**Kick-off: replacement steering servo for a vacuum cleaner**

We supply spare drives to a large maker of household cleaners, who reopens our price every year. They need a small position servo of the 9 g class, with the pinion that drives the cleaner's steering rack. It is a cheap product, and cost comes before refinement. Volume is 300,000 a year.

**Fixed by the cleaner**
- Panel opening 23.5 x 12.8 mm, its centre 5.4 mm from the output axis along the length. It has a relief for the lead at the output end.
- Two M2 screws 28 mm apart, 8.6 and 19.4 mm from the output axis. The seat around the opening is 37 x 14 mm.
- Free depth is 19 mm behind the panel face and 19 mm in front.
- Rack: module 0.8, 20° pressure angle, 3 mm wide, lying 12 to 15 mm in front of the panel face. Its datum line is 10.0 mm from the output axis.
- Three-way XH header, 2.5 mm pitch, 250 mm away. 150 mm of that route runs over bare plastic edges.
- Supply 4.8 to 6 V, 1 A at most. Position comes as a 500 to 2,500 µs pulse every 20 ms.

**Performance**
- 90° each way from centre; half a turn moves the rack about 30 mm.
- Working load 0.4 kg at the rack. At least 0.1 N m available on any supply in the range.
- At least 400°/s unloaded at 4.8 V.
- No more than 3° of free play at the output.
- A jammed rack must not burn out the motor, even if the cleaner is slow to cut the power.
- Whole kit under 15 g.

**Use**
- Indoors, 5 to 40 °C, ordinary room humidity, household dust, no water.
- A repairer fits it with one small screwdriver, and must be able to centre the rack to within 0.5 mm while the servo holds mid position.
- The servo is replaced whole, never repaired.

Processes and suppliers are open.

**Design reasoning**

**What the rack asks for**

Half a turn for 30 mm gives a pitch radius of 30/π = 9.5 mm. At module 0.8 that is 24 teeth: radius 9.6 mm and 30.2 mm of travel. The working load is then 0.4 x 9.81 x 9.6 = 38 mN m, so the 0.1 N m is for a stiff or half-jammed rack. I aim for 0.12 N m and size the structure for 0.13, because a current limit has a tolerance.

**Fitting a train into 12 mm of width**

The body must drop through the opening, so I make it 23 x 12.2 mm at the panel face. Draft brings it to about 23.25 x 12.45 near the base. The motor stands upright at one end, with its shaft parallel to the output. Lying down, it would need a face gear to turn the corner.

I choose a brushed motor 10 mm across and 12 mm long, wound to 8 ohm. Stalled on 6 V it can draw 6/8 = 0.75 A, inside the supply's 1 A. It runs at 19,000 rpm on 4.8 V and gives 2.25 mN m/A, so the output needs a reduction of about 200.

Three stages would need nearly 6:1 each. With an 8-tooth pinion at module 0.35, the last wheel would have 47 teeth and be over 16 mm across. Four stages fit: 9:48, 12:48, 10:30 and 8:26, or 208:1. Four wheels side by side would not fit in 21 mm of inside length, so they stack on two axes 6.02 mm apart. The largest wheel is 9.88 mm across. Thinning the wall to 0.9 mm beside the wheels leaves 10.4 mm for it.

Held to 0.43 A, with 0.04 A lost to running the motor and 90% a stage, the output gives 0.39 x 2.25 x 208 x 0.66 = 0.12 N m. The motor alone would give 548°/s; with the drag of the train I expect about 495.

**The current limit protects the teeth**

Stalled on 6 V without a limit, this motor would put about 0.22 N m on the output. The controller therefore reads a shunt and holds 0.43 A on any supply. After two seconds above 0.25 A it drops to that, which is 0.25² x 8 = 0.5 W in the winding and still 0.065 N m. The 38 mN m working load needs only about 0.16 A, so normal steering never triggers it. A slip clutch would do the job mechanically, but it adds parts, height and play.

At 0.13 N m the last mesh carries 130/4.55 = 29 N over a 3.6 mm face. I estimate 55 MPa at the tooth root, about half of what glass-filled nylon bears, so the third and output gears are PA6-GF30. The second gear is acetal. The first gear and motor pinion carry little and have thin hubs, which plain nylon fills well. Nylon swells in room air, so that first stage is moulded with 0.05 mm of backlash and deeper roots. Brass gears would be tougher, but they need cutting one by one, and I estimate they would bring the kit to over 16 g.

**One shaft with three jobs**

Feedback comes from a 5 kilohm potentiometer directly under the output. A magnet and sensor chip would wear less but cost more; a potentiometer geared off to one side would add backlash to the reading. Its 1.4 mm steel shaft is keyed into the output gear by a flat, centres that gear from below, and is the axle on which the second gear idles. I estimate 260 MPa in it at 0.13 N m, against 440 for cold-drawn steel. The shaft floats 0.3 mm, further than the gears can move, so no thrust reaches the wiper.

Above, the output runs in a flanged acetal bush. Rack and gear forces together could put about 40 N on it, or 40/(4.8 x 1.55) = 5.4 MPa. The first and third gears spin on a hardened 1 mm pin, pressed into the deck and held at the top in the cover. With the whole last-mesh force at one point of its 8.8 mm span, it sees about 500 MPa, well within the 2,000 MPa or so of a 58 HRC pin.

A lug on the output gear meets two ribs in the cover at 95° each way. That protects the potentiometer, which has 220°.

**Case, board and lead**

Two shells split lengthwise would cut every bearing seat in half, and the gears would have to be held in place while closing. I use three pieces stacked along the shaft: a middle case with a deck, a top cover over the gears with the mounting ears, and a shallow bottom cover. All are black ABS. Four 1.2 x 20 screws from below clamp the stack and reach 4.2 mm into the top cover.

The control board, 0.8 mm FR4 with reflow-soldered parts that are not in the model yet, lies across the bottom. Motor tabs and potentiometer legs go through it, so no wires are needed between them. A foam pad, squeezed from 1.5 to 1.05 mm, presses the motor up against the deck. The lead is bought ready-made, 300 mm long, with the XH plug and about 185 mm of braided sleeve for the plastic edges. Its 1 mm wires leave through a notch that squeezes them to 0.8 mm as strain relief.

At this volume the case parts, bush, gears and pinion are all injection moulded. Gear teeth, bores and bearing seats need mould inserts that hold 0.02 mm. Pad and label are die cut from roll.

**Centring the rack**

The pinion is white acetal and is packed loose with a screw and washer. The output has the 20-tooth, 4.8 mm spline common to this servo class. Spline steps are 18° and pinion teeth 15°, so together they give 3° steps, or 0.5 mm at the rack. The steps themselves leave an error of 0.25 mm at most.

**Assembly**

1. Press the motor pinion onto the motor. Solder motor, potentiometer and lead to the board in a jig.
2. Push this core into the middle case from below until the potentiometer snaps in. An anvil reaches it through a hole in the board.
3. Press in the gear pin and drop on three gears.
4. Press on the output gear, with the anvil backing the potentiometer's shaft at mid travel.
5. Grease the teeth. Fit the top cover with its bush, then the bottom cover with its pad, and drive the screws.
6. Apply the label, test the travel and calibrate the current limit.

**Check against the brief**

- Opening and seat: met. The body is 23.25 mm long and about 12.55 mm wide over the label, in 23.5 x 12.8 mm, and the ears measure 33 x 12.2 mm, on 37 x 14 mm.
- Mounting screws: the 28 mm pitch is met, but the slotted holes are 2.0 mm across and leave an M2 screw almost no clearance; they must open to 2.2 mm, to be tested.
- Depth: met, with 16.6 mm behind the panel face and 16.9 mm in front, over the pinion screw's head, of 19 mm each.
- Rack: the pinion's teeth span 11.7 to 15.2 mm from the panel face and cover its width. The backlash is only about 0.04 mm, which mounting tolerances could use up: it is gone 0.06 mm nearer the rack. The pinion's teeth must be thinned to the tolerance the buyer gives; to be tested.
- Header and lead: met, with 300 mm for 250 mm, and 185 mm of sleeve for 150 mm.
- Travel: met, 90° each way inside stops at 95°; 30.2 mm of rack. The response to the pulse is to be tested with the controller's software.
- Working load and torque: 0.12 N m calculated, but only for two seconds at a time, then 0.065 N m, which still carries the working load but misses the 0.1 N m; to be tested. The buyer must say if two seconds are enough; if not, the winding must bear 0.37 A, or 1.1 W.
- Speed: 495°/s expected; to be tested.
- Supply current: 0.75 A in the stalled winding at 6 V, plus a few milliamps for the controller. A sudden reversal at speed could draw (6 + 5.7)/8 = 1.5 A and relies on the current limit, so the software must brake the motor first; to be tested.
- Free play: about 2° estimated; to be tested.
- Jammed rack: 0.5 W after two seconds; to be tested, and it depends on controller software still to be written.
- Mass: 12.5 g estimated; to be weighed.
- Rack centring: 0.25 mm from the steps, and about 0.42 mm with half of the estimated 2° of play. That leaves 0.08 mm for the controller's own error; to be tested.
- Fitting: one screwdriver does it, if the mounting screws have the pinion screw's cross recess, which the buyer has yet to confirm. They go in first, because the pinion covers one of them.
- Dust, humidity and 5 to 40 °C: to be tested. The case joints are stepped, but nothing seals the shaft.
- Price: not costed; quotes are needed before release.

The weak spot still open is shock. Without a clutch, a hard stop at full speed loads the teeth beyond the figures above. That load must be worked out from the rotor's inertia; teeth that cannot bear it need a slip clutch.

design.py (build123d, millimetres) builds the pieces and their assembly, and ends with product, the parts list, where each made piece names the folder of its shop programs. Its other words: bodies: what moves as one, the first standing still; joins: how the copies of a body hold; joints: a tree, each at 0 in the pose drawn; couples: gears, screws, belts and cables; cables: drawn only; order: each copy with the way it comes from, and how far; show: about six seconds of the product at work; beside: lies by the product; part_of: the larger machine; yearly: how many are made in a year; spec: the ratings, loads, sizes and flows of such a product; drives: what moves each axis; tools: tool points with their payload. Part 1 of 2:

FILE: design.py
"""9 g micro servo with spur pinion: the steering drive of a vacuum cleaner."""

import math
from collections import namedtuple

from build123d import *


# The servo's own frame: z runs up the output shaft from the base, x from that shaft toward the motor.

# Case
LENGTH, WIDTH, CORNER_R = 23.0, 12.2, 1.0  # at the top seam
WALL, GEAR_WALL, DRAFT, INNER_R = 1.05, 0.9, 0.5, 0.3  # the wall is thinner where a wheel passes
BOTTOM_SEAM, TOP_SEAM, SHOULDER = 2.4, 16.6, 23.4  # heights above the base
TOWER_D, TOWER_TOP = 12.0, 27.4
HUMP_D, HUMP_TOP = 5.8, 27.0
EAR_SPAN, EAR_T, EAR_R = 33.0, 2.2, 1.0
MOUNT_PITCH, MOUNT_D, MOUNT_SLOT = 28.0, 2.0, 1.1  # the slotted mounting holes of the 9 g servo class
EDGE_R, BASE_R = 0.3, 0.5
CASE_X = (LENGTH - WIDTH) / 2  # the middle of the case
SLOPE = math.tan(math.radians(DRAFT))
FLARE = (TOP_SEAM - BOTTOM_SEAM) * SLOPE  # a side, at the bottom seam
STEP, STEP_PLAY, RIM, RIM_PLAY = 0.5, 0.05, 0.45, 0.1  # both case joints are stepped; the top one locates the bearings
DECK_UNDER, DECK_TOP, STEP_TOP = 14.9, 15.9, TOP_SEAM + STEP
LIP_T, WELL_X = 1.1, (-1.6, 11.4)  # the top step is a lip at each end of the deck
GUIDE_TOP = TOP_SEAM + 1.8  # the lip at the motor end lines the cover up before its socket meets the gear pin
RIB_UNDER, RIB_T = 11.6, 1.15  # the rib between motor and potentiometer
TIP_CHAMFER, LEAD_IN, LIP_LEAD_IN = 0.1, 0.3, 0.2  # chamfers of pins; of bores, seats and spigots; the width of the bottom lip's
LABEL_L, LABEL_H, LABEL_R, LABEL_T, LABEL_Z = 19.0, 13.0, 0.5, 0.1, 9.3

# Case screws
SCREW_D, SCREW_L, SCREW_THREAD, SCREW_PITCH = 1.2, 20.0, 6.0, 0.35
SCREW_HEAD_D, SCREW_HEAD_H, SCREW_SEAT = 1.9, 0.7, 0.8
SCREW_CLEAR_D, SCREW_CHANNEL_D, SCREW_PILOT_D, SCREW_PILOT_L = 1.3, 1.4, 1.0, 5.2
SCREW_INSET, BOSS_R, SCREW_PAD_R, COUNTERBORE_D = 1.55, 1.3, 1.9, 2.1
SCREW_DX, SCREW_Y = LENGTH / 2 - SCREW_INSET, WIDTH / 2 - SCREW_INSET
SCREW_PLACES = [(CASE_X + i * SCREW_DX, j * SCREW_Y) for i in (-1, 1) for j in (-1, 1)]

# Gear train, 208:1. Shifts and tip diameters are the pinion's and the wheel's; they leave 0.03 of backlash, 0.02 in the last stage.
# The first stage is plain nylon, which swells in room air: as moulded it has 0.05 of backlash and deeper roots
# The contact ratios are 1.33, 1.46, 1.35 and 1.25, and 1.14, 1.16, 1.17 and 1.13 with all bearing plays taken up
PIN_X, MOTOR_CENTRES = 6.02, 5.72
MOTOR_X = PIN_X + MOTOR_CENTRES
TIP_CLEARANCE, NYLON_TIP_CLEARANCE = 0.2, 0.4  # in modules
Stage = namedtuple("Stage", "centres module pinion wheel shifts tips clearance", defaults=[TIP_CLEARANCE])
STAGE_1 = Stage(MOTOR_CENTRES, 0.2, 9, 48, (0.3, -0.55), (2.33, 9.86), NYLON_TIP_CLEARANCE)
STAGE_2 = Stage(PIN_X, 0.2, 12, 48, (0.3, -0.4), (2.96, 9.88))
STAGE_3 = Stage(PIN_X, 0.3, 10, 30, (0.4, -0.47), (3.84, 9.36))
STAGE_4 = Stage(PIN_X, 0.35, 8, 26, (0.3, -0.17), (3.72, 9.62))
PRESSURE_ANGLE = 20
PINION_ROUND, WHEEL_ROUND = 0.35, 0.55  # the heights of the root fillets, in modules
RUN_PLAY, SLIP, SNUG, PRESS = 0.05, 0.03, 0.01, 0.04  # teeth, bores and seats come from precision inserts that hold 0.02
GEAR_3_PLAY = 0.03  # the slow third gear shrinks least, and its play shows most at the output
END_PLAY, GAP = 0.1, 0.3  # at each end of a gear; between faces that pass each other
PIN_D, PIN_L, PIN_Z, PIN_PRESS = 1.0, 12.0, 14.2, 0.02
PIN_BOSS_D, THRUST_D = 2.6, 2.6
GEAR_1_FACE, GEAR_2_FACE, GEAR_3_FACE, OUTPUT_FACE = 0.9, 1.1, 1.9, 3.6
THRUST_TOP = DECK_TOP + GAP
GEAR_1_Z = THRUST_TOP + END_PLAY
GEAR_2_Z = GEAR_1_Z + GEAR_1_FACE + GAP
GEAR_3_Z = GEAR_2_Z + GEAR_2_FACE + GAP
OUTPUT_Z = GEAR_3_Z + GEAR_3_FACE + GAP
HUMP_ROOF = OUTPUT_Z + OUTPUT_FACE + GAP
GEAR_1_L, GEAR_2_L, GEAR_3_L = GEAR_3_Z - GEAR_1_Z - END_PLAY, OUTPUT_Z - GEAR_2_Z - END_PLAY, HUMP_ROOF - GEAR_3_Z - END_PLAY
GEAR_3_RECESS = (1.9, 3.25, 0.4)  # inner and outer radius, depth on each side
SEAT_R, SEAT_ANGLE, SEAT_RIB_PITCH = 2.6, 240, 55  # the second gear's seat on the deck, open toward the first gear
MOTOR_PINION_Z, MOTOR_PINION_L, COLLAR_D, COLLAR_L = 15.65, 1.8, 2.6, 0.45
GATES, DIMPLE_D, DIMPLE_FLOOR_D, DIMPLE_H = 3, 1.2, 1.0, 0.3  # gates lie in a ring, and in dimples where their stubs could rub
GEAR_2_GATE_R, OUTPUT_GATE_R, OUTPUT_GATE_AT = 3.3, 3.2, 180

# Output gear and shaft
OUTPUT_RECESS = (1.55, 2.85, 2.2)  # inner and outer radius, depth
OUTPUT_COLLAR_D, OUTPUT_PILOT_L, OUTPUT_BORE_L, KEY_RAMP, CRUSH_R = 6.6, 1.4, 3.6, 0.7, 0.2
BUSH_D, FLANGE_D, FLANGE_T, FLANGE_FLAT = 6.4, 7.0, 0.8, 3.3  # the flat takes the gate's stub
JOURNAL_PLAY = 0.07  # pressing the bush in takes 0.02 of it
TOWER_ROOF = TOWER_TOP - WALL
BUSH_Z = TOWER_ROOF - FLANGE_T
SHAFT_TIP = 31.0
SPLINE_D, SPLINE_ROOT_D, SPLINE_TEETH = 4.8, 4.4, 20  # the 20-tooth spline of the 9 g servo class
SPLINE_L, SPLINE_CHAMFER, SPLINE_RELIEF = 3.5, 0.3, 0.01
SHAFT_PILOT_D, SHAFT_PILOT_L = 1.7, 5.0
TRAVEL, STOP_AT = 90, 95  # each way from the middle
LUG_R, LUG_ANGLE, STOP_ANGLE = 4.85, 3 * 360 / STAGE_4.wheel, 25  # the lug is three teeth wide

# Motor, with three poles
VOLTS, MOTOR_OHMS = 4.8, 8
MOTOR_D, MOTOR_FLATS, MOTOR_L, MOTOR_CAP_L, MOTOR_WALL = 10.0, 8.0, 12.0, 1.2, 0.3
MOTOR_BOSS_D, MOTOR_BOSS_L, MOTOR_SHAFT_D = 3.2, 0.7, 0.8
KNURL_TEETH, KNURL_ROOT_D, KNURL_L = 8, 0.72, 1.4
UNIT_PLAY, UNIT_RUN_PLAY = 0.05, 0.02  # along and across the shafts of motor and potentiometer
MOTOR_TAB_X, MOTOR_TAB_Y, MOTOR_TAB_W, MOTOR_TAB_T = -1.0, 3.3, 1.2, 0.2  # both tabs lie toward one flat, so the board fits one way only
MOTOR_KEY_Y, MOTOR_KEY_D, MOTOR_KEY_L, MOTOR_KEY_PLAY = 3.3, 1.0, 0.5, 0.2  # a peg under the deck enters the one hole in the motor's face
ARMATURE_D, ARMATURE_L, ARMATURE_Z, AIR_GAP = 6.8, 6.0, -8.0, 0.2
POLE_T, POLE_ANGLE, CORE_D, COMMUTATOR_D = 0.6, 96, 2.6, 1.8
COIL_L, COIL_W, COIL_END = 2.3, 2.4, 0.8
MAGNET_L, MAGNET_ANGLE = 7.0, 100
PAD_L, PAD_W, PAD_T = 6.0, 4.5, 1.5  # foam under the motor, squeezed 30%

# Potentiometer: 5 kilohm
POT_W, POT_H, POT_FRONT, POT_CLIP = 9.6, 3.0, 4.5, 3.2
POT_BUSH_D, POT_COLLAR_D, POT_WIPER_D = 3.2, 1.8, 6.0
HOOK_Y, HOOK_W, HOOK_T, HOOK_BARB, HOOK_HEAD = 4.0, 2.4, 0.6, 0.35, 0.9  # two hooks snap over the deck
HOOK_PLAY, POT_KEY_X, POT_KEY_R = END_PLAY, 3.3, 0.4
POT_SHAFT_D, POT_FLAT, POT_TIP_CHAMFER = 1.4, 1.1, 0.2
POT_FLOAT, POT_SLOT = 0.3, 0.4  # the shaft floats further than the gears can, so no thrust reaches the wiper; the slot in its rear end
POT_LEG_X, POT_LEG_PITCH, POT_LEG_W, POT_LEG_T = 6.8, 2.4, 0.6, 0.25
POT_LEG_ROOT_X, POT_LEG_DROP, POT_FLOOR = 3.9, 1.5, 0.7

# Control board
BOARD_L, BOARD_W, BOARD_T, BOARD_CLIP = 20.4, 9.8, 0.8, 1.9
BOARD_Z = DECK_UNDER - MOTOR_L - BOARD_T
BOARD_BOSS_D, BOARD_LEG_D, BOARD_SLOT = 3.4, 1.0, (1.6, 0.6)
ANVIL_HOLE_D = 2.4  # lets the press's anvil through to the potentiometer's back and shaft
LEAD_PAD_X = -3.35
TAIL, POINT_W = 0.7, 0.2  # how far legs and tabs stand through the board, and the width of their points

# Pinion, with its screw and washer
PINION_MODULE, PINION_TEETH, PINION_SHIFT = 0.8, 24, 0.43
PINION_TIP_D, PINION_ROOT_D = 21.6, 18.0
PINION_RIM_D, PINION_HUB_D, PINION_HOLE_D = 14.6, 8.8, 2.2
PINION_FACE, PINION_WEB, PINION_HUB_L, SOCKET_L = 3.5, 1.5, 3.9, 3.1
SOCKET_GRIP, GRIP_EVERY = 0.05, 5  # every fifth tooth of the socket is so much tight on the spline
HUB_SCREW_D, HUB_SCREW_L, HUB_SCREW_HEAD_D, HUB_SCREW_HEAD_H = 2.0, 5.0, 3.5, 1.4
WASHER_D, WASHER_BORE, WASHER_T = 5.0, 2.2, 0.3  # ISO 7089 M2

# Lead and plug. The plug is an XHP-3 housing, for a three-way header of the XH series
WIRE_D, WIRE_PITCH = 1.0, 1.05
SLEEVE_D, SLEEVE_BORE = 4.0, 3.4
LEAD_Z = BOARD_Z - WIRE_D / 2
NOTCH_W, NOTCH_GRIP, NOTCH_LAND, NOTCH_MOUTH_Z = 3.3, 0.8, 0.3, 0.5  # the wires are squeezed by a fifth
LEAD_BEND_X, LEAD_BEND_R, LEAD_BEND = -4.9, 3.6, 48  # where the lead starts to turn toward the base, its radius and angle
PLUG_PITCH, PLUG_L, PLUG_W, PLUG_H = 2.5, 7.75, 8.2, 4.1
PLUG_FLANGE_W, PLUG_FLANGE_L = 9.8, 0.8
PLUG_WINDOW_X, PLUG_WINDOW_L, PLUG_WINDOW_W = 5.8, 2.6, 1.2
PLUG_KEY_W, PLUG_KEY_H, PLUG_KEY_L, PLUG_KEY_RAMP, PLUG_PIN_HOLE = 0.8, 0.9, 5.5, 2.0, 0.9
CONTACT_W, CONTACT_H, CONTACT_L, CONTACT_X, CRIMP_L = 1.9, 2.4, 6.2, 0.9, 2.8
CONTACT_T, LANCE_L, LANCE_W, LANCE_H = 0.2, 2.0, 0.7, 0.7

AXIS_Z = WIDTH / 2 + FLARE
SERVO = Plane(origin=(0, 0, AXIS_Z), x_dir=(0, 1, 0), z_dir=(1, 0, 0)).location
PINION_AT = Pos(-36.3, -26.9, 0) * Rot(0, 0, 4)
WASHER_AT = Pos(-51, -14.1, 0)
HUB_SCREW_LEAN = 9
HUB_SCREW_AT = Pos(-36.7, -7.9, HUB_SCREW_HEAD_D / 2 * math.cos(math.radians(HUB_SCREW_LEAN))) * Rot(0, 0, -12) * Rot(0, HUB_SCREW_LEAN - 90, 0)
PLUG_AT = Pos(-30.6, -56.65, 3.85) * Rot(0, 0, 238) * Rot(-22, 0, 0)
# The lead's middle line: x, y, z, and the ribbon's roll about it (0: flat, 90: on edge, brown on top)
LEAD_TO_SLEEVE = [(-2.8, -11.3, 5.2, 70), (-4.2, -16.2, 3.3, 75), (-4.4, -20.8, 2.1, 90), (-4.4, -26.7, 1.8, 90), (-4.3, -32.2, 2.2, 70), (-4.2, -37.5, 3.4, 60), (-4.9, -42.6, 4.8, 45)]
LEAD_IN_SLEEVE = [(-7.4, -46.2, 5.4, 45), (-14.6, -48.6, 6.2, 45), (-22.7, -50.4, 6.8, 45), (-30.5, -51.7, 6.8, 45), (-38.3, -52.4, 5.6, 45), (-48.9, -51.6, 3.2, 45),
                  (-59.3, -48.5, 2.1, 45), (-67.4, -42.9, 2.05, 45), (-73.8, -35.4, 2.05, 45), (-77.2, -26.7, 2.05, 45), (-77.6, -17.6, 2.05, 45), (-74.1, -7.4, 2.05, 45),
                  (-67.7, 2, 2.05, 45), (-59.8, 8.6, 2.05, 45), (-50, 11.6, 2.05, 45), (-39.3, 11.8, 2.05, 45), (-28.2, 9.4, 2.05, 45), (-17.3, 4.9, 2.05, 45), (-9.6, 1.2, 2.05, 60), (-2.6, -3.2, 2.05, 80)]
LEAD_TO_PLUG = [(0.3, -8.2, 2.1, 90), (1, -13.1, 2.8, 90), (0, -17.9, 3.9, 130), (-1.8, -22.3, 4.6, 165), (-4.6, -27.1, 4.8, 180), (-7.6, -30.9, 4.4, 180),
                (-12.6, -35.7, 3.2, 180), (-18.8, -41.2, 2.2, 180), (-24, -45.8, 1.8, 180), (-27.4, -50.2, 2.4, 170)]

UP = (Align.CENTER, Align.CENTER, Align.MIN)
DOWN = (Align.CENTER, Align.CENTER, Align.MAX)


# Outlines that several pieces share

def level(z):
    return Plane.XY.offset(z)


def polar(r, angle):
    return (r * math.cos(math.radians(angle)), r * math.sin(math.radians(angle)))


def case_outline(z, grow=0.0):
    """The outside of the case, grown by so much a side."""
    with BuildSketch(level(z)) as outline:
        with Locations((CASE_X, 0)):
            RectangleRounded(LENGTH + 2 * grow, WIDTH + 2 * grow, max(CORNER_R + grow, 0.5))
    return outline.sketch


def gear_room(z, inset=0.0):
    """The inside of the top cover: hollowed round both shafts, with two screw bosses in the far corners."""
    r, far = WIDTH / 2 - WALL - inset, LENGTH - WIDTH / 2 - WALL - inset
    boss_x, boss_y = CASE_X + SCREW_DX - BOSS_R - inset, SCREW_Y - BOSS_R - inset
    with BuildSketch(level(z)) as room:
        with BuildLine():
            Polyline((0, r), (boss_x, r), (boss_x, boss_y), (far, boss_y), (far, -boss_y), (boss_x, -boss_y), (boss_x, -r), (0, -r), close=True)
        make_face()
        corners = room.vertices().filter_by(lambda v: v.X > 1)
        fillet(corners.filter_by(lambda v: abs(v.X - boss_x) + abs(abs(v.Y) - boss_y) < 0.01), BOSS_R + inset)
        fillet(room.vertices().filter_by(lambda v: abs(v.X - boss_x) + abs(abs(v.Y) - r) < 0.01 or abs(v.X - far) < 0.01), 0.4 - inset)
        with Locations((0, 0), (PIN_X, 0)):
            Circle(WIDTH / 2 - GEAR_WALL - inset)
    return room.sketch


def top_lip(top, x, keep):
    """The chamfered spigot that enters the top cover, on one side of x."""
    with BuildPart() as lip:
        inset = STEP_PLAY + (top - TOP_SEAM) * SLOPE
        loft([gear_room(TOP_SEAM, STEP_PLAY), gear_room(top - LEAD_IN, inset), gear_room(top, inset + LEAD_IN)], ruled=True)
        split(bisect_by=Plane.YZ.offset(x), keep=keep)
    return lip.part


def notch_section():
    """The lead's way through the end wall: a land under the middle case's lip grips it, and the mouth opens outward."""
    inner, outer, land = WALL - WIDTH / 2 - FLARE, -WIDTH / 2 - WALL / 2, BOTTOM_SEAM - STEP - NOTCH_GRIP
    with BuildSketch(Plane.XZ) as section:
        Polygon((outer, NOTCH_MOUTH_Z), (inner - NOTCH_LAND, land), (inner + WALL / 2, land), (inner + WALL / 2, BOTTOM_SEAM), (outer, BOTTOM_SEAM), align=None)
    return section.sketch


def sector(z, r_in, r_out, middle, width):
    """A piece of a ring about the axis."""
    a, b = middle - width / 2, middle + width / 2
    with BuildSketch(level(z)) as piece:
        with BuildLine():
            ThreePointArc(polar(r_in, a), polar(r_in, middle), polar(r_in, b))
            Line(polar(r_in, b), polar(r_out, b))
            ThreePointArc(polar(r_out, b), polar(r_out, middle), polar(r_out, a))
            Line(polar(r_out, a), polar(r_in, a))
        make_face()
    return piece.sketch


def ring_recess(z, r_in, r_out, depth):
    """The section of a ring-shaped recess with sloping sides, from z to z + depth."""
    slope = abs(depth) * math.tan(math.radians(5))
    with BuildSketch(Plane.XZ) as section:
        with BuildLine():
            Polyline((r_in, z), (r_out, z), (r_out - slope, z + depth), (r_in + slope, z + depth), close=True)
        make_face()
        fillet(section.vertices().filter_by(lambda v: abs(v.Y - z - depth) < 0.01), INNER_R)
    return section.sketch


def bore_section(d, z0, z1, lead_in=LEAD_IN):
    """The half section of a bore from z0 to z1, with a chamfer at its mouth z0."""
    way = math.copysign(lead_in, z1 - z0)
    with BuildSketch(Plane.XZ) as section:
        with BuildLine():
            Polyline((0, z0), (d / 2 + lead_in, z0), (d / 2, z0 + way), (d / 2, z1), (0, z1), close=True)
        make_face()
    return section.sketch


def bore(d, z0, z1, x=0.0, y=0.0, lead_in=LEAD_IN):
    """A chamfered bore at x, y, as a solid to subtract."""
    with BuildPart() as tool:
        revolve(bore_section(d, z0, z1, lead_in), Axis.Z)
    return tool.part.moved(Pos(x, y))


def dimples(radius, start=0):
    """The ring of gate dimples in a gear's underside, as solids to subtract."""
    with BuildPart() as tool:
        with PolarLocations(radius, GATES, start):
            Cone(DIMPLE_D / 2, DIMPLE_FLOOR_D / 2, DIMPLE_H, align=UP)
    return tool.part


def end_chamfer(d, top, size=LEAD_IN):
    """The section that, revolved, chamfers the ends of teeth or serrations."""
    with BuildSketch(Plane.XZ) as section:
        Polygon((d / 2 - size, top), (d / 2 + size, top - 2 * size), (d / 2 + size, top), align=None)
    return section.sketch


def spur_outline(z, module, teeth, shift, tip_d, root_d, root_round=PINION_ROUND, gap_on_x=False):
    """Involute teeth with round roots. A tooth, or else a gap, lies on +x."""
    alpha = math.radians(PRESSURE_ANGLE)
    base_r, tip_r, root_r = module * teeth / 2 * math.cos(alpha), tip_d / 2, root_d / 2
    involute = lambda a: math.tan(a) - a
    thickness = math.pi / 2 + 2 * shift * math.tan(alpha)
    half = lambda r: math.degrees(thickness / teeth + involute(alpha) - involute(math.acos(min(base_r / r, 1))))
    foot_r = root_r + root_round * module
    start = max(base_r, foot_r)
    radii = [start + (tip_r - start) * f for f in (0, 0.1, 0.35, 0.65, 1)]
    pitch = 360 / teeth
    edges = []
    for k in range(teeth):
        middle = (k + gap_on_x / 2) * pitch
        for side in (-1, 1):
            edges.append(Edge.make_spline([Vector(polar(r, middle + side * half(r))) for r in radii]))
            if foot_r < base_r:
                edges.append(Edge.make_line(polar(foot_r, middle + side * half(foot_r)), polar(base_r, middle + side * half(foot_r))))
        edges.append(Edge.make_three_point_arc(*(polar(tip_r, middle + side * half(tip_r)) for side in (-1, 0, 1))))
        edges.append(Edge.make_three_point_arc(polar(foot_r, middle + half(foot_r)), polar(root_r, middle + pitch / 2), polar(foot_r, middle + pitch - half(foot_r))))
    with BuildSketch(level(z)) as outline:
        make_face(edges)
    return outline.sketch


def wheel_outline(z, stage, gap_on_x=False):
    root_d = 2 * (stage.centres - stage.clearance * stage.module) - stage.tips[0]
    return spur_outline(z, stage.module, stage.wheel, stage.shifts[1], stage.tips[1], root_d, WHEEL_ROUND, gap_on_x)


def pinion_outline(z, stage, gap_on_x=False):
    root_d = 2 * (stage.centres - stage.clearance * stage.module) - stage.tips[1]
    return spur_outline(z, stage.module, stage.pinion, stage.shifts[0], stage.tips[0], root_d, PINION_ROUND, gap_on_x)


def serrations(z, teeth, root_d, tip_d, grip=0.0):
    """With grip, every few grooves are so much smaller in diameter."""
    groove = ((tip_d, 0.12), (root_d, 0.4), (root_d, 0.6), (tip_d, 0.88))
    with BuildSketch(level(z)) as outline:
        Polygon(*(polar((d if k % GRIP_EVERY else d - grip) / 2, (k + f) * 360 / teeth) for k in range(teeth) for d, f in groove), align=None)
    return outline.sketch


def spline_outline(z, play=0.0, grip=0.0):
    """The serrations of the output shaft, just under the journal's size, and of the pinion's socket."""
    return serrations(z, SPLINE_TEETH, SPLINE_ROOT_D - SPLINE_RELIEF + play, SPLINE_D - SPLINE_RELIEF + play, grip)


def flatted_outline(z):
    """The end of the potentiometer's shaft."""
    with BuildSketch(level(z)) as outline:
        Circle(POT_SHAFT_D / 2)
        with Locations((POT_FLAT - POT_SHAFT_D / 2, 0)):
            Rectangle(POT_SHAFT_D, 2 * POT_SHAFT_D, align=(Align.MIN, Align.CENTER), mode=Mode.SUBTRACT)
    return outline.sketch


def motor_outline(z, inset=0.0):
    with BuildSketch(level(z)) as outline:
        Circle(MOTOR_D / 2 - inset)
        Rectangle(MOTOR_FLATS - 2 * inset, MOTOR_D + 1, mode=Mode.INTERSECT)
    return outline.sketch


# Case

def make_top_cover():
    """Gear cover with the mounting ears, the seat of the output bush, the pin's socket and the two end stops."""
    roof = SHOULDER - WALL
    with BuildPart() as cover:
        extrude(case_outline(TOP_SEAM), SHOULDER - TOP_SEAM, taper=DRAFT)
        fillet(cover.edges().group_by(Axis.Z)[-1], EDGE_R)
        # Ears
        with BuildSketch(level(TOP_SEAM)):
            with Locations((CASE_X, 0)):
                RectangleRounded(EAR_SPAN, WIDTH, EAR_R)
        extrude(amount=EAR_T, taper=DRAFT)
        with BuildSketch(level(TOP_SEAM)):
            for side in (-1, 1):
                with Locations((CASE_X + side * MOUNT_PITCH / 2, 0)):
                    Circle(MOUNT_D / 2)
                with Locations((CASE_X + side * EAR_SPAN / 2, 0)):
                    Rectangle(EAR_SPAN - MOUNT_PITCH, MOUNT_SLOT)
        extrude(amount=EAR_T, mode=Mode.SUBTRACT)
        # Hump over the gear pin, tower over the output
        with BuildSketch(level(roof)):
            SlotCenterPoint((PIN_X / 2, 0), (PIN_X, 0), HUMP_D)
        extrude(amount=HUMP_TOP - roof, taper=DRAFT)
        fillet(cover.edges().group_by(Axis.Z)[-1], 2 * EDGE_R)
        with BuildSketch(level(roof)):
            Circle(TOWER_D / 2)
        extrude(amount=TOWER_TOP - roof, taper=DRAFT)
        fillet(cover.edges().group_by(Axis.Z)[-1], EDGE_R)
        # Room for the gears
        with BuildPart(mode=Mode.SUBTRACT) as room:
            loft([gear_room(TOP_SEAM), gear_room(roof, (roof - TOP_SEAM) * SLOPE)], ruled=True)
            fillet(room.edges().group_by(Axis.Z)[-1], INNER_R)
        with BuildPart(mode=Mode.SUBTRACT) as room:
            with Locations((0, 0, TOWER_ROOF)):
                Cone(TOWER_D / 2 - GEAR_WALL, TOWER_D / 2 - GEAR_WALL - SLOPE * (TOWER_TOP - roof), TOWER_TOP - roof, align=DOWN)
            fillet(room.edges().group_by(Axis.Z)[-1], INNER_R)
        with BuildPart(mode=Mode.SUBTRACT) as room:
            with BuildSketch(level(roof)):
                SlotCenterPoint((PIN_X / 2, 0), (PIN_X, 0), HUMP_D - 2 * GEAR_WALL)
            extrude(amount=HUMP_ROOF - roof, taper=DRAFT)
            fillet(room.edges().group_by(Axis.Z)[-1], INNER_R / 2)
        # Socket of the gear pin, and the stops for the output gear's lug
        with Locations((PIN_X, 0, HUMP_ROOF)):
            Cylinder(PIN_BOSS_D / 2, TOWER_ROOF - HUMP_ROOF, align=UP)
        add(bore(PIN_D + SNUG, HUMP_ROOF, PIN_Z + PIN_L + END_PLAY, PIN_X), mode=Mode.SUBTRACT)
        stop_z = OUTPUT_Z + OUTPUT_FACE + 2 * END_PLAY
        for side in (-1, 1):
            middle = side * (180 - STOP_AT - LUG_ANGLE / 2 - STOP_ANGLE / 2)
            extrude(sector(stop_z, FLANGE_D / 2 + END_PLAY, (TOWER_D - WALL) / 2, middle, STOP_ANGLE), TOWER_ROOF - stop_z, dir=(0, 0, 1))
        # Seat of the bush, and the pilot holes of the case screws
        add(bore(BUSH_D - PRESS, TOWER_ROOF, TOWER_TOP, lead_in=TIP_CHAMFER), mode=Mode.SUBTRACT)
        for x, y in SCREW_PLACES:
            add(bore(SCREW_PILOT_D, TOP_SEAM, TOP_SEAM + SCREW_PILOT_L, x, y), mode=Mode.SUBTRACT)
    return cover.part


def make_middle_case():
    """A cup that is open below. Its deck carries the motor, the gear pin and the potentiometer."""
    lip_z = BOTTOM_SEAM - STEP
    rib_x, rib_h = MOTOR_X - MOTOR_FLATS / 2 - STEP_PLAY - RIB_T / 2, DECK_UNDER - RIB_UNDER
    with BuildPart() as case:
        extrude(case_outline(BOTTOM_SEAM, FLARE), TOP_SEAM - BOTTOM_SEAM, taper=DRAFT)
        # The steps that locate both covers, and the well in which the first gear runs
        add(top_lip(STEP_TOP, WELL_X[0], Keep.BOTTOM))
        add(top_lip(GUIDE_TOP, WELL_X[1], Keep.TOP))
        lip = FLARE - RIM - RIM_PLAY
        loft([case_outline(lip_z, lip - LIP_LEAD_IN), case_outline(lip_z + LEAD_IN, lip), case_outline(BOTTOM_SEAM, lip)], ruled=True)
        with BuildSketch(level(DECK_TOP)):
            add(gear_room(0))
            offset(amount=-LIP_T)
            with Locations((sum(WELL_X) / 2, 0)):
                Rectangle(WELL_X[1] - WELL_X[0], WIDTH - 2 * GEAR_WALL)
        extrude(amount=GUIDE_TOP - DECK_TOP, mode=Mode.SUBTRACT)
        # The second gear's ribbed seat takes a push on the output shaft
        with Locations((0, 0, DECK_TOP)):
            with PolarLocations((SEAT_R + WIDTH / 2 - GEAR_WALL - LIP_T) / 2, 3, 180 - SEAT_RIB_PITCH, 3 * SEAT_RIB_PITCH):
                Box(SEAT_R, LIP_T, STEP_TOP - DECK_TOP, align=UP)
        extrude(sector(DECK_TOP, POT_BUSH_D / 2 + STEP_PLAY, SEAT_R, 180, SEAT_ANGLE), GEAR_2_Z - END_PLAY - DECK_TOP, dir=(0, 0, 1))
        # Room for motor, potentiometer and board, with a channel in each corner for a screw
        with BuildPart(mode=Mode.SUBTRACT) as room:
            with BuildSketch(level(lip_z)):
                with Locations((CASE_X, 0)):
                    RectangleRounded(LENGTH + 2 * (FLARE - WALL), WIDTH + 2 * (FLARE - WALL), CORNER_R)
            extrude(amount=DECK_UNDER - lip_z, taper=DRAFT)
            fillet(room.edges().group_by(Axis.Z)[-1], INNER_R)
        for x, y in SCREW_PLACES:
            with Locations((x, y, lip_z)):
                Cone(SCREW_CHANNEL_D / 2 + FLARE, SCREW_CHANNEL_D / 2 - 0.01, TOP_SEAM - lip_z, align=UP, mode=Mode.SUBTRACT)
        # Two crush ribs keep the potentiometer from turning; a cross rib holds the motor by its flat
        with Locations(*((POT_KEY_X, side * (POT_W / 2 - PRESS + POT_KEY_R), RIB_UNDER) for side in (-1, 1))):
            Cone(0.6 * POT_KEY_R, POT_KEY_R, rib_h, align=UP)
        with BuildSketch(Plane.XZ):
            with Locations((rib_x, DECK_UNDER)):
                Trapezoid(RIB_T, rib_h, 90 - DRAFT, rotation=180, align=(Align.CENTER, Align.MIN))
        extrude(amount=(WIDTH - WALL) / 2, both=True)
        # The gear pin's seat is a hexagon, whose six flats give as the pin is pressed in
        with Locations((PIN_X, 0, PIN_Z - WALL)):
            Cone(PIN_BOSS_D / 2 - STEP_PLAY, PIN_BOSS_D / 2, DECK_UNDER - PIN_Z + WALL, align=UP)
        with Locations((PIN_X, 0, DECK_TOP)):
            Cylinder(THRUST_D / 2, THRUST_TOP - DECK_TOP, align=UP)
        with BuildSketch(level(PIN_Z)):
            with Locations((PIN_X, 0)):
                RegularPolygon((PIN_D - PIN_PRESS) / 2, 6, major_radius=False)
        extrude(amount=THRUST_TOP - PIN_Z, mode=Mode.SUBTRACT)
        with Locations((PIN_X, 0, THRUST_TOP)):
            Cone(PIN_D / 2 - TIP_CHAMFER, PIN_D / 2 + LEAD_IN, LEAD_IN + TIP_CHAMFER, align=DOWN, mode=Mode.SUBTRACT)
        # Seats of motor and potentiometer, and windows for the potentiometer's hooks
        add(bore(MOTOR_BOSS_D + SNUG, DECK_UNDER, DECK_TOP, MOTOR_X), mode=Mode.SUBTRACT)
        add(bore(POT_BUSH_D + SNUG, DECK_UNDER, DECK_TOP), mode=Mode.SUBTRACT)
        window_y = (HOOK_Y - STEP_PLAY, WIDTH / 2 - WALL)
        with Locations(*((0, side * sum(window_y) / 2, DECK_TOP) for side in (-1, 1))):
            Box(HOOK_W + GAP, window_y[1] - window_y[0], DECK_TOP - DECK_UNDER + INNER_R, align=DOWN, mode=Mode.SUBTRACT)
        # The peg that lets the motor seat one way round only
        with Locations((MOTOR_X, MOTOR_KEY_Y, DECK_UNDER)):
            Cone(MOTOR_KEY_D / 2 - TIP_CHAMFER, MOTOR_KEY_D / 2, MOTOR_KEY_L, align=DOWN)
    return case.part


def make_bottom_cover():
    """A shallow tray that presses the foam pad under the motor and grips the lead in a notch."""
    ledge = BOTTOM_SEAM - STEP - RIM_PLAY
    with BuildPart() as cover:
        extrude(case_outline(BOTTOM_SEAM, FLARE), -BOTTOM_SEAM, taper=2 * DRAFT)
        fillet(cover.edges().group_by(Axis.Z)[0], BASE_R)
        # Rebate, and the tray between the four screw pads
        extrude(case_outline(ledge, FLARE - RIM), BOTTOM_SEAM - ledge, mode=Mode.SUBTRACT)
        with BuildPart(mode=Mode.SUBTRACT) as tray:
            with BuildSketch(level(WALL)) as floor:
                with Locations((CASE_X, 0)):
                    Rectangle(LENGTH + 2 * (FLARE - WALL), WIDTH + 2 * (FLARE - WALL))
                with Locations(*SCREW_PLACES):
                    Circle(SCREW_PAD_R, mode=Mode.SUBTRACT)
                fillet(floor.vertices(), INNER_R + STEP_PLAY)
            extrude(amount=ledge - WALL)
            fillet(tray.edges().group_by(Axis.Z)[0], INNER_R)
        # Screw holes with counterbores
        with Locations(*SCREW_PLACES):
            Cylinder(COUNTERBORE_D / 2, SCREW_SEAT, align=UP, mode=Mode.SUBTRACT)
            Cylinder(SCREW_CLEAR_D / 2, ledge, align=UP, mode=Mode.SUBTRACT)
        # Notch for the lead
        extrude(notch_section(), NOTCH_W / 2, both=True, mode=Mode.SUBTRACT)
    return cover.part


def make_bush():
    """The output shaft's plain bearing. Its flange lies between the tower's roof and the gear's collar, and takes a pull on the shaft."""
    with BuildPart() as bush:
        with BuildSketch():
            Circle(FLANGE_D / 2)
            split(bisect_by=Plane.YZ.offset(FLANGE_FLAT), keep=Keep.BOTTOM)
        extrude(amount=FLANGE_T)
        Cylinder(BUSH_D / 2, TOWER_TOP - BUSH_Z, align=UP)
        chamfer(bush.edges().group_by(Axis.Z)[-1], LEAD_IN)
        add(bore(SPLINE_D + JOURNAL_PLAY, 0, TOWER_TOP - BUSH_Z), mode=Mode.SUBTRACT)
    return bush.part


def make_motor_pad():
    """Self-adhesive foam at its free thickness. It holds the motor's face against the deck."""
    with BuildPart() as pad:
        with BuildSketch():
            RectangleRounded(PAD_L, PAD_W, CORNER_R)
        extrude(amount=PAD_T)
    return pad.part


def make_label():
    """Self-adhesive film."""
    with BuildPart() as label:
        with BuildSketch():
            RectangleRounded(LABEL_L, LABEL_H, LABEL_R)
        extrude(amount=LABEL_T)
    return label.part


# Gears. Each stands on z = 0

def make_motor_pinion():
    """Pressed on the knurl of the motor's shaft; the collar keeps the thin hub from splitting."""
    with BuildPart() as gear:
        Cylinder(COLLAR_D / 2, COLLAR_L, align=UP)
        extrude(pinion_outline(COLLAR_L, STAGE_1), MOTOR_PINION_L - COLLAR_L, dir=(0, 0, 1))
        revolve(end_chamfer(STAGE_1.tips[0], MOTOR_PINION_L), Axis.Z, mode=Mode.SUBTRACT)
        add(bore(MOTOR_SHAFT_D - PRESS, 0, MOTOR_PINION_L), mode=Mode.SUBTRACT)
    return gear.part


def make_first_gear():
    """Wheel and pinion in one, free on the gear pin."""
    with BuildPart() as gear:
        extrude(wheel_outline(0, STAGE_1), GEAR_1_FACE, dir=(0, 0, 1))
        extrude(pinion_outline(GEAR_1_FACE, STAGE_2), GEAR_1_L - GEAR_1_FACE, dir=(0, 0, 1))
        revolve(end_chamfer(STAGE_2.tips[0], GEAR_1_L), Axis.Z, mode=Mode.SUBTRACT)
        add(bore(PIN_D + RUN_PLAY, 0, GEAR_1_L), mode=Mode.SUBTRACT)
    return gear.part


def make_second_gear():
    """Wheel and pinion in one, free on the potentiometer's shaft. Its gates are sunk outside the face that runs on the deck's seat."""
    with BuildPart() as gear:
        extrude(wheel_outline(0, STAGE_2, gap_on_x=True), GEAR_2_FACE, dir=(0, 0, 1))
        extrude(pinion_outline(GEAR_2_FACE, STAGE_3, gap_on_x=True), GEAR_2_L - GEAR_2_FACE, dir=(0, 0, 1))
        revolve(end_chamfer(STAGE_3.tips[0], GEAR_2_L), Axis.Z, mode=Mode.SUBTRACT)
        add(dimples(GEAR_2_GATE_R), mode=Mode.SUBTRACT)
        add(bore(POT_SHAFT_D + RUN_PLAY, 0, GEAR_2_L), mode=Mode.SUBTRACT)
    return gear.part


def make_third_gear():
    """Wheel and long pinion in one, cored on both sides, free on the gear pin."""
    r_in, r_out, depth = GEAR_3_RECESS
    with BuildPart() as gear:
        extrude(wheel_outline(0, STAGE_3), GEAR_3_FACE, dir=(0, 0, 1))
        revolve(ring_recess(0, r_in, r_out, depth), Axis.Z, mode=Mode.SUBTRACT)
        revolve(ring_recess(GEAR_3_FACE, r_in, r_out, -depth), Axis.Z, mode=Mode.SUBTRACT)
        extrude(pinion_outline(GEAR_3_FACE, STAGE_4, gap_on_x=True), GEAR_3_L - GEAR_3_FACE, dir=(0, 0, 1))
        revolve(end_chamfer(STAGE_4.tips[0], GEAR_3_L), Axis.Z, mode=Mode.SUBTRACT)
        add(bore(PIN_D + GEAR_3_PLAY, 0, GEAR_3_L), mode=Mode.SUBTRACT)
    return gear.part


def make_output_gear():
    """Last wheel, stop lug, thrust collar, journal and splined shaft in one."""
    collar_top, lug_top, tip = BUSH_Z - END_PLAY - OUTPUT_Z, TOWER_ROOF - 2 * END_PLAY - OUTPUT_Z, SHAFT_TIP - OUTPUT_Z
    with BuildPart() as gear:
        extrude(wheel_outline(0, STAGE_4), OUTPUT_FACE, dir=(0, 0, 1))
        # The lug fills the tooth gaps that never come into mesh, and rises beside the bush
        extrude(sector(0, SPLINE_D / 2, LUG_R, 180, LUG_ANGLE), collar_top, dir=(0, 0, 1))
        extrude(sector(0, FLANGE_D / 2 + END_PLAY, LUG_R, 180, LUG_ANGLE), lug_top, dir=(0, 0, 1))
        revolve(ring_recess(0, *OUTPUT_RECESS), Axis.Z, mode=Mode.SUBTRACT)
        add(dimples(OUTPUT_GATE_R, OUTPUT_GATE_AT), mode=Mode.SUBTRACT)
        with Locations((0, 0, OUTPUT_FACE)):
            Cylinder(OUTPUT_COLLAR_D / 2, collar_top - OUTPUT_FACE, align=UP)
        with Locations((0, 0, collar_top)):
            Cylinder(SPLINE_D / 2, tip - SPLINE_L - collar_top, align=UP)
        extrude(spline_outline(tip - SPLINE_L), SPLINE_L)
        revolve(end_chamfer(SPLINE_D, tip, SPLINE_CHAMFER), Axis.Z, mode=Mode.SUBTRACT)
        # Pilot for the pinion's screw
        add(bore(SHAFT_PILOT_D, tip, tip - SHAFT_PILOT_L), mode=Mode.SUBTRACT)
        # The keyed bore's floor stops the press on the tip of the potentiometer's shaft; a crush rib holds the two flats together
        add(bore(POT_SHAFT_D + SNUG, 0, OUTPUT_BORE_L), mode=Mode.SUBTRACT)
        wall, flat = POT_SHAFT_D / 2 + TIP_CHAMFER, POT_FLAT - POT_SHAFT_D / 2
        with BuildSketch(Plane.XZ):  # the key begins with a ramp, which turns the shaft into line
            Polygon((wall, OUTPUT_PILOT_L), (wall, OUTPUT_BORE_L), (flat, OUTPUT_BORE_L), (flat, OUTPUT_PILOT_L + KEY_RAMP), align=None)
        extrude(amount=wall, both=True)
        with Locations((PRESS - POT_SHAFT_D / 2 - CRUSH_R, 0, OUTPUT_BORE_L)):
            Cylinder(CRUSH_R, OUTPUT_BORE_L - OUTPUT_PILOT_L - KEY_RAMP, align=DOWN)
    return gear.part


def make_pinion():
    recess = (PINION_FACE - PINION_WEB) / 2
    floor = PINION_HUB_L - SOCKET_L
    with BuildPart() as gear:
        extrude(spur_outline(0, PINION_MODULE, PINION_TEETH, PINION_SHIFT, PINION_TIP_D, PINION_ROOT_D), PINION_FACE, dir=(0, 0, 1))
        revolve(ring_recess(PINION_FACE, PINION_HUB_D / 2, PINION_RIM_D / 2, -recess), Axis.Z, mode=Mode.SUBTRACT)
        revolve(ring_recess(0, PINION_HUB_D / 2, PINION_RIM_D / 2, recess), Axis.Z, mode=Mode.SUBTRACT)
        with BuildSketch(level(PINION_FACE)):
            Circle(PINION_HUB_D / 2)
        extrude(amount=PINION_HUB_L - PINION_FACE, taper=5)
        fillet(gear.edges().group_by(Axis.Z)[-1], EDGE_R)
        # The socket matches the servo's 20-tooth spline, which four tight teeth grip; its floor rests on the shaft's end
        extrude(spline_outline(floor, SNUG, SOCKET_GRIP + SNUG), SOCKET_L, mode=Mode.SUBTRACT)
        with Locations((0, 0, PINION_HUB_L)):
            Cone(SPLINE_D / 2 - LEAD_IN, SPLINE_D / 2 + TIP_CHAMFER, LEAD_IN + TIP_CHAMFER, align=DOWN, mode=Mode.SUBTRACT)
        Cylinder(PINION_HOLE_D / 2, floor, align=UP, mode=Mode.SUBTRACT)
    return gear.part


# Control board

def board_corners():
    """The board's outline; its corners are clipped to clear the case screws."""
    x0, x1, y, clip = CASE_X - BOARD_L / 2, CASE_X + BOARD_L / 2, BOARD_W / 2, BOARD_CLIP
    return [(x0 + clip, -y), (x1 - clip, -y), (x1, clip - y), (x1, y - clip), (x1 - clip, y), (x0 + clip, y), (x0, y - clip), (x0, clip - y)]


def make_control_board():
    """The bare board, with holes for the motor's rear boss and tabs, the potentiometer's legs and the anvil."""
    with BuildPart() as board:
        with BuildSketch():
            Polygon(*board_corners(), align=None)
            Circle(ANVIL_HOLE_D / 2, mode=Mode.SUBTRACT)
            with Locations((MOTOR_X, 0)):
                Circle(BOARD_BOSS_D / 2, mode=Mode.SUBTRACT)
            with Locations((MOTOR_X + MOTOR_TAB_X, 0)):
                with GridLocations(0, 2 * MOTOR_TAB_Y, 1, 2):
                    SlotOverall(*BOARD_SLOT, mode=Mode.SUBTRACT)
            with Locations((POT_LEG_X, 0)):
                with GridLocations(0, POT_LEG_PITCH, 1, 3):
                    Circle(BOARD_LEG_D / 2, mode=Mode.SUBTRACT)
        extrude(amount=BOARD_T)
    return board.part


# Bought: the motor, with its front face on z = 0

def make_motor_can():
    can_l = MOTOR_L - MOTOR_CAP_L
    with BuildPart() as can:
        extrude(motor_outline(0), -can_l)
        chamfer(can.edges().group_by(Axis.Z)[-1], MOTOR_WALL)
        Cylinder(MOTOR_BOSS_D / 2, MOTOR_BOSS_L, align=UP)
        extrude(motor_outline(-can_l, MOTOR_WALL), can_l - 2 * MOTOR_WALL, mode=Mode.SUBTRACT)
        Cylinder((MOTOR_SHAFT_D + UNIT_RUN_PLAY) / 2, MOTOR_L, mode=Mode.SUBTRACT)
        with Locations((0, MOTOR_KEY_Y)):
            Cylinder((MOTOR_KEY_D + MOTOR_KEY_PLAY) / 2, 2 * MOTOR_WALL, align=DOWN, mode=Mode.SUBTRACT)
    return can.part


def make_motor_magnet():
    with BuildPart() as magnet:
        extrude(sector(ARMATURE_Z + (ARMATURE_L - MAGNET_L) / 2, ARMATURE_D / 2 + AIR_GAP, MOTOR_D / 2 - MOTOR_WALL, 90, MAGNET_ANGLE), MAGNET_L, dir=(0, 0, 1))
    return magnet.part


def make_motor_cap():
    with BuildPart() as cap:
        extrude(motor_outline(-MOTOR_L), MOTOR_CAP_L)
        with Locations((0, 0, -MOTOR_L)):
            Cylinder(MOTOR_BOSS_D / 2, BOARD_T, align=DOWN)
            Cylinder((MOTOR_SHAFT_D + UNIT_RUN_PLAY) / 2, MOTOR_CAP_L, align=UP, mode=Mode.SUBTRACT)
        chamfer(cap.edges().group_by(Axis.Z)[0], LEAD_IN)
        with Locations((MOTOR_TAB_X, 0, -MOTOR_L)):
            with GridLocations(0, 2 * MOTOR_TAB_Y, 1, 2):
                Box(MOTOR_TAB_W, MOTOR_TAB_T, MOTOR_CAP_L, align=UP, mode=Mode.SUBTRACT)
    return cap.part


def make_motor_tab():
    with BuildPart() as tab:
        with Locations((MOTOR_TAB_X, 0, MOTOR_CAP_L - MOTOR_L)):
            Box(MOTOR_TAB_W, MOTOR_TAB_T, MOTOR_CAP_L + BOARD_T + TAIL, align=DOWN)
        chamfer(tab.edges().filter_by(Axis.Y).group_by(Axis.Z)[0], (MOTOR_TAB_W - POINT_W) / 2)
    return tab.part


def make_motor_rotor():
    """Shaft with a knurled end, three wound poles and commutator."""
    tip = MOTOR_PINION_Z + MOTOR_PINION_L - DECK_UNDER
    with BuildPart() as rotor:
        with Locations((0, 0, tip - KNURL_L)):
            Cylinder(MOTOR_SHAFT_D / 2, tip - KNURL_L + MOTOR_L - UNIT_PLAY, align=DOWN)
        extrude(serrations(tip - KNURL_L, KNURL_TEETH, KNURL_ROOT_D, MOTOR_SHAFT_D), KNURL_L)
        for k in range(3):
            extrude(sector(ARMATURE_Z, ARMATURE_D / 2 - POLE_T, ARMATURE_D / 2, 120 * k, POLE_ANGLE), ARMATURE_L, dir=(0, 0, 1))
        with BuildSketch(level(ARMATURE_Z - COIL_END)):
            Circle(CORE_D / 2)
            with PolarLocations(ARMATURE_D / 4, 3):
                RectangleRounded(COIL_L, COIL_W, COIL_END / 2)
        extrude(amount=ARMATURE_L + 2 * COIL_END)
        with Locations((0, 0, MOTOR_CAP_L - MOTOR_L + UNIT_PLAY)):
            Cylinder(COMMUTATOR_D / 2, MOTOR_L - MOTOR_CAP_L - 2 * MOTOR_WALL - 2 * UNIT_PLAY, align=UP)
    return rotor.part


# Bought: the potentiometer, with its top face on z = 0

def make_pot_body():
    with BuildPart() as body:
        with BuildSketch() as outline:
            with Locations((POT_FRONT, 0)):
                Rectangle(POT_FRONT + POT_W / 2, POT_W, align=(Align.MAX, Align.CENTER))
            chamfer(outline.vertices().group_by(Axis.X)[0], POT_CLIP)
        extrude(amount=-POT_H)
        Cylinder(POT_BUSH_D / 2, DECK_TOP - DECK_UNDER, align=UP)
        chamfer(body.edges().group_by(Axis.Z)[-1], TIP_CHAMFER)
        with Locations((0, 0, -POT_H / 2)):
            Cylinder(POT_WIPER_D / 2 + 2 * UNIT_PLAY, POT_H / 2, mode=Mode.SUBTRACT)
        Cylinder((POT_COLLAR_D + UNIT_RUN_PLAY) / 2, 2 * POT_H, mode=Mode.SUBTRACT)
        root, catch = POT_FLOOR - POT_H, DECK_TOP + HOOK_PLAY - DECK_UNDER
        for side in (-1, 1):
            with Locations((0, side * POT_W / 2, root)):
                Box(HOOK_W + HOOK_T, POT_W - 2 * (HOOK_Y - HOOK_T), POT_H, align=UP, mode=Mode.SUBTRACT)
            hook = [(HOOK_Y, root), (HOOK_Y + HOOK_T, root), (HOOK_Y + HOOK_T, catch + HOOK_HEAD), (HOOK_Y + HOOK_T / 4, catch + HOOK_HEAD), (HOOK_Y - HOOK_BARB, catch), (HOOK_Y, catch)]
            with BuildSketch(Plane.YZ):
                Polygon(*[(side * y, z) for y, z in hook][::side], align=None)
            extrude(amount=HOOK_W / 2, both=True)
    return body.part


def make_pot_shaft():
    """Wiper disc and stepped steel shaft: the second gear idles on it, and its flat keys the output gear.
    A blade on the anvil enters the slot in its rear end and holds it at mid travel while that gear is pressed on."""
    collar_top, flat_z, tip = (z - DECK_UNDER for z in (GEAR_2_Z - 2 * GAP, OUTPUT_Z + OUTPUT_PILOT_L, OUTPUT_Z + OUTPUT_BORE_L))
    with BuildPart() as shaft:
        with Locations((0, 0, -POT_H / 2)):
            Cylinder(POT_WIPER_D / 2, POT_H / 2 - 2 * POT_FLOAT)
        with Locations((0, 0, -POT_H)):
            Cylinder(POT_COLLAR_D / 2, POT_H + collar_top, align=UP)
            Box(POT_SLOT, POT_COLLAR_D, POT_SLOT, align=UP, mode=Mode.SUBTRACT)
        Cylinder(POT_SHAFT_D / 2, flat_z, align=UP)
        extrude(flatted_outline(flat_z), tip - flat_z)
        chamfer(shaft.edges().group_by(Axis.Z)[-1], POT_TIP_CHAMFER)
    return shaft.part


def make_pot_leg():
    """A cranked strip from the potentiometer down through the board, with a pointed tip."""
    knee, tip = -POT_H - POT_LEG_DROP, BOARD_Z - TAIL - DECK_UNDER
    with BuildPart() as leg:
        with BuildSketch(Plane.XZ):
            with BuildLine():
                FilletPolyline((POT_LEG_ROOT_X, -POT_H), (POT_LEG_ROOT_X, knee), (POT_LEG_X, knee), (POT_LEG_X, tip), radius=2 * POT_LEG_T)
            trace(line_width=POT_LEG_T)
        extrude(amount=POT_LEG_W / 2, both=True)
        chamfer(leg.edges().filter_by(Axis.X).group_by(Axis.Z)[0], (POT_LEG_W - POINT_W) / 2)
    return leg.part


# Bought: pin, screws, washer, plug and sleeve

def make_gear_pin():
    with BuildPart() as pin:
        Cylinder(PIN_D / 2, PIN_L, align=UP)
        chamfer(pin.edges().filter_by(GeomType.CIRCLE), TIP_CHAMFER)
    return pin.part


def pan_screw(d, length, head_d, head_h):
    """A pan head screw, its head standing on z = 0, with a cross recess."""
    with BuildPart() as screw:
        Cylinder(head_d / 2, head_h, align=UP)
        fillet(screw.edges().group_by(Axis.Z)[-1], 0.6 * head_h)
        Cylinder(d / 2, length, align=DOWN)
        chamfer(screw.edges().group_by(Axis.Z)[0], 0.15 * d)
        for plane in (Plane.XZ, Plane.YZ):
            with BuildSketch(plane):
                Polygon((-0.3 * head_d, head_h), (-0.08 * head_d, 0.15 * head_h), (0.08 * head_d, 0.15 * head_h), (0.3 * head_d, head_h), align=None)
            extrude(amount=0.07 * head_d, both=True, mode=Mode.SUBTRACT)
    return screw.part


def make_case_screw():
    return pan_screw(SCREW_D, SCREW_L, SCREW_HEAD_D, SCREW_HEAD_H)


def make_pinion_screw():
    return pan_screw(HUB_SCREW_D, HUB_SCREW_L, HUB_SCREW_HEAD_D, HUB_SCREW_HEAD_H)

def make_washer():
    with BuildPart() as washer:
        Cylinder(WASHER_D / 2, WASHER_T, align=UP)
        Cylinder(WASHER_BORE / 2, WASHER_T, align=UP, mode=Mode.SUBTRACT)
    return washer.part


def make_plug_housing():
    """The wires enter at x = 0; the latch windows face +z, the two keys -z."""
    from_rear = (Align.MIN, Align.CENTER, Align.CENTER)
    with BuildPart() as housing:
        Box(PLUG_L, PLUG_W, PLUG_H, align=from_rear)
        chamfer(housing.edges().group_by(Axis.X)[-1], EDGE_R)
        Box(PLUG_FLANGE_L, PLUG_FLANGE_W, PLUG_H, align=from_rear)
        for side in (-1, 1):
            with BuildSketch(Plane.XZ.offset(side * PLUG_PITCH)):
                under = -PLUG_H / 2
                Polygon((0, under), (0, under - PLUG_KEY_H), (PLUG_KEY_L, under - PLUG_KEY_H), (PLUG_KEY_L + PLUG_KEY_RAMP, under), align=None)
            extrude(amount=PLUG_KEY_W / 2, both=True)
        with GridLocations(0, PLUG_PITCH, 1, 3):
            Box(CONTACT_X + CONTACT_L, CONTACT_W, CONTACT_H, align=from_rear, mode=Mode.SUBTRACT)
            Box(PLUG_L, PLUG_PIN_HOLE, PLUG_PIN_HOLE, align=from_rear, mode=Mode.SUBTRACT)
            with Locations((PLUG_WINDOW_X, 0)):
                Box(PLUG_WINDOW_L, PLUG_WINDOW_W, PLUG_H, align=UP, mode=Mode.SUBTRACT)
    return housing.part


def make_plug_contact():
    """Crimp barrel, socket box, and the lance that latches in the housing's window."""
    from_rear = (Align.MIN, Align.CENTER, Align.CENTER)
    box_x, lance_x, top = CONTACT_X + CRIMP_L, PLUG_WINDOW_X - PLUG_WINDOW_L / 2, CONTACT_H / 2
    with BuildPart() as contact:
        with BuildSketch(Plane.YZ.offset(CONTACT_X)):
            Circle(WIRE_D / 2 + SLIP + CONTACT_T)
            Circle(WIRE_D / 2 + SLIP, mode=Mode.SUBTRACT)
        extrude(amount=CRIMP_L)
        with Locations((box_x, 0)):
            Box(CONTACT_L - CRIMP_L, CONTACT_W, CONTACT_H, align=from_rear)
        with Locations((box_x + CONTACT_T, 0)):
            Box(CONTACT_L, CONTACT_W - 2 * CONTACT_T, CONTACT_H - 2 * CONTACT_T, align=from_rear, mode=Mode.SUBTRACT)
        with BuildSketch(Plane.XZ):
            Polygon((lance_x, top + LANCE_H), (lance_x, top + LANCE_H - CONTACT_T), (lance_x + LANCE_L - 3 * CONTACT_T, top), (lance_x + LANCE_L, top), align=None)
        extrude(amount=LANCE_W / 2, both=True)
    return contact.part


def lead_line():
    """Point, direction and roll at each station of the lead, from the notch to just short of the plug."""
    bend = Vector(LEAD_Z - LEAD_BEND_R, LEAD_BEND_X, AXIS_Z)
    stations = [*((*(bend + polar(LEAD_BEND_R, -a)), 90) for a in (0, LEAD_BEND)), *LEAD_TO_SLEEVE, *LEAD_IN_SLEEVE, *LEAD_TO_PLUG]
    points = [Vector(s[:3]) for s in stations] + [PLUG_AT.position]
    chords = [(b - a).normalized() for a, b in zip(points, points[1:])]
    ways = [Vector(polar(1, -90 - a)) for a in (0, LEAD_BEND)] + [(a + b).normalized() for a, b in zip(chords[1:], chords[2:])]
    return [(point, way, s[3]) for point, way, s in zip(points, ways, stations)]


SLEEVED = range(2 + len(LEAD_TO_SLEEVE), 2 + len(LEAD_TO_SLEEVE) + len(LEAD_IN_SLEEVE))


def make_sleeve():
    stations = [lead_line()[k][:2] for k in SLEEVED]
    with BuildPart() as sleeve:
        with BuildLine() as path:
            for (a, out), (b, into) in zip(stations, stations[1:]):
                chord, both, bend = b - a, out + into, 2 * (1 - out.dot(into))
                arm = (math.sqrt(chord.dot(both) ** 2 + bend * chord.dot(chord)) - chord.dot(both)) / bend
                joint = (a + out * arm + b - into * arm) / 2
                TangentArc(a, joint, tangent=out)
                TangentArc(b, joint, tangent=-into)
        with BuildSketch(Plane(stations[0][0], z_dir=stations[0][1])):
            Circle(SLEEVE_D / 2)
            Circle(SLEEVE_BORE / 2, mode=Mode.SUBTRACT)
        sweep(path=path.wire())
    return sleeve.part


def on_servo(x, y, z):
    return list((SERVO * Pos(x, y, z)).position)


def wire(lane, way, colour):
    """One wire from its pad to its contact. lane: its place in the ribbon; way: its place in the plug (-1, 0 or 1)."""
    through = [["case", on_servo(LEAD_PAD_X, lane * WIRE_PITCH, LEAD_Z), [0, -1, 0]]]
    line = lead_line()
    for k, (point, heading, roll) in enumerate(line):
        across = Vector(0, 0, 1).cross(heading).normalized().rotate(Axis((0, 0, 0), heading), roll)
        aside, above = lane, 0
        if k in SLEEVED:  # the three wires bunch up
            aside, above = lane / 2, -0.3 if lane else 0.6
        elif k == len(line) - 2:  # red crosses over orange
            aside, above = (lane - way) / 2, -0.6 * (lane + way)
        elif k == len(line) - 1:
            aside = -way
        through.append(["case", list(point + (across * aside + heading.cross(across) * above) * WIRE_PITCH), list(heading)])
    into = list(Plane(PLUG_AT).x_dir)
    for x in (-0.5, CONTACT_X + CRIMP_L - 0.1):
        through.append(["case", list((PLUG_AT * Pos(x, way * PLUG_PITCH, 0)).position), into])
    return {"d": WIRE_D, "finish": colour, "through": through}


if __name__ == "__main__":
    at_motor = SERVO * Pos(MOTOR_X, 0, DECK_UNDER)
    at_pot = SERVO * Pos(0, 0, DECK_UNDER)
    at_label = SERVO * Pos(CASE_X, WIDTH / 2, TOP_SEAM) * Rot(DRAFT, 0, 0) * Pos(0, 0, LABEL_Z - TOP_SEAM) * Rot(-90, 0, 0)
    magnet, tab, leg, contact, case_screw = make_motor_magnet(), make_motor_tab(), make_pot_leg(), make_plug_contact(), make_case_screw()
    assembly = Compound(children=[
        SERVO * make_middle_case(),  # Middle case-1
        SERVO * make_top_cover(),  # Top cover-1
        SERVO * Pos(0, 0, BUSH_Z) * make_bush(),  # Bush-1
        SERVO * make_bottom_cover(),  # Bottom cover-1
        SERVO * Pos(MOTOR_X, 0, WALL) * make_motor_pad(),  # Motor pad-1
        at_label * make_label(),  # Label-1
        *[SERVO * Pos(x, y, SCREW_SEAT) * Rot(180, 0, 0) * case_screw for x, y in SCREW_PLACES],  # Case screw
        at_motor * make_motor_can(),  # Motor can-1
        *[at_motor * Rot(0, 0, a) * magnet for a in (0, 180)],  # Motor magnet
        at_motor * make_motor_cap(),  # Motor cap-1
        *[at_motor * Pos(0, k * MOTOR_TAB_Y, 0) * tab for k in (1, -1)],  # Motor tab
        at_motor * make_motor_rotor(),  # Motor rotor-1
        at_pot * make_pot_body(),  # Potentiometer body-1
        at_pot * make_pot_shaft(),  # Potentiometer shaft-1
        *[at_pot * Pos(0, k * POT_LEG_PITCH, 0) * leg for k in (-1, 0, 1)],  # Potentiometer leg
        SERVO * Pos(0, 0, BOARD_Z) * make_control_board(),  # Control board-1
        SERVO * Pos(PIN_X, 0, PIN_Z) * make_gear_pin(),  # Gear pin-1
        SERVO * Pos(MOTOR_X, 0, MOTOR_PINION_Z) * make_motor_pinion(),  # Motor pinion-1
        SERVO * Pos(PIN_X, 0, GEAR_1_Z) * make_first_gear(),  # First gear-1
        SERVO * Pos(0, 0, GEAR_2_Z) * make_second_gear(),  # Second gear-1
        SERVO * Pos(PIN_X, 0, GEAR_3_Z) * make_third_gear(),  # Third gear-1
        SERVO * Pos(0, 0, OUTPUT_Z) * make_output_gear(),  # Output gear-1
        Location() * make_sleeve(),  # Sleeve-1
        PLUG_AT * make_plug_housing(),  # Plug housing-1
        *[PLUG_AT * Pos(0, k * PLUG_PITCH, 0) * contact for k in (-1, 0, 1)],  # Plug contact
        PINION_AT * make_pinion(),  # Pinion-1
        HUB_SCREW_AT * make_pinion_screw(),  # Pinion screw-1
        WASHER_AT * make_washer(),  # Washer-1
    ])

MOTOR = f"DC micro motor 1012, {VOLTS} V, {MOTOR_OHMS} ohm, 2.25 mN m/A, 19000 rpm at 0.04 A, 1.26 mN m at stall, knurled shaft"
POT = "snap-in rotary potentiometer 5 kohm, 220 degrees, cold-drawn steel shaft"
LEAD = "ready-made lead, 3 x 28 AWG, 300 long, with braided sleeve and XH plug, 3 A"
MOTOR_COPIES = ["Motor can-1", "Motor magnet-1", "Motor magnet-2", "Motor cap-1", "Motor tab-1", "Motor tab-2", "Motor rotor-1"]
POT_LEGS = [f"Potentiometer leg-{k}" for k in (1, 2, 3)]
ALONG, BACK = [1, 0, 0], [-1, 0, 0]  # up and down the output shaft

product = {
    "name": "9 g micro servo with spur pinion",
    "yearly": 300000,
    "pieces": {
        "Top cover": {"folder": "top_cover", "material": "ABS", "finish": "black plastic"},
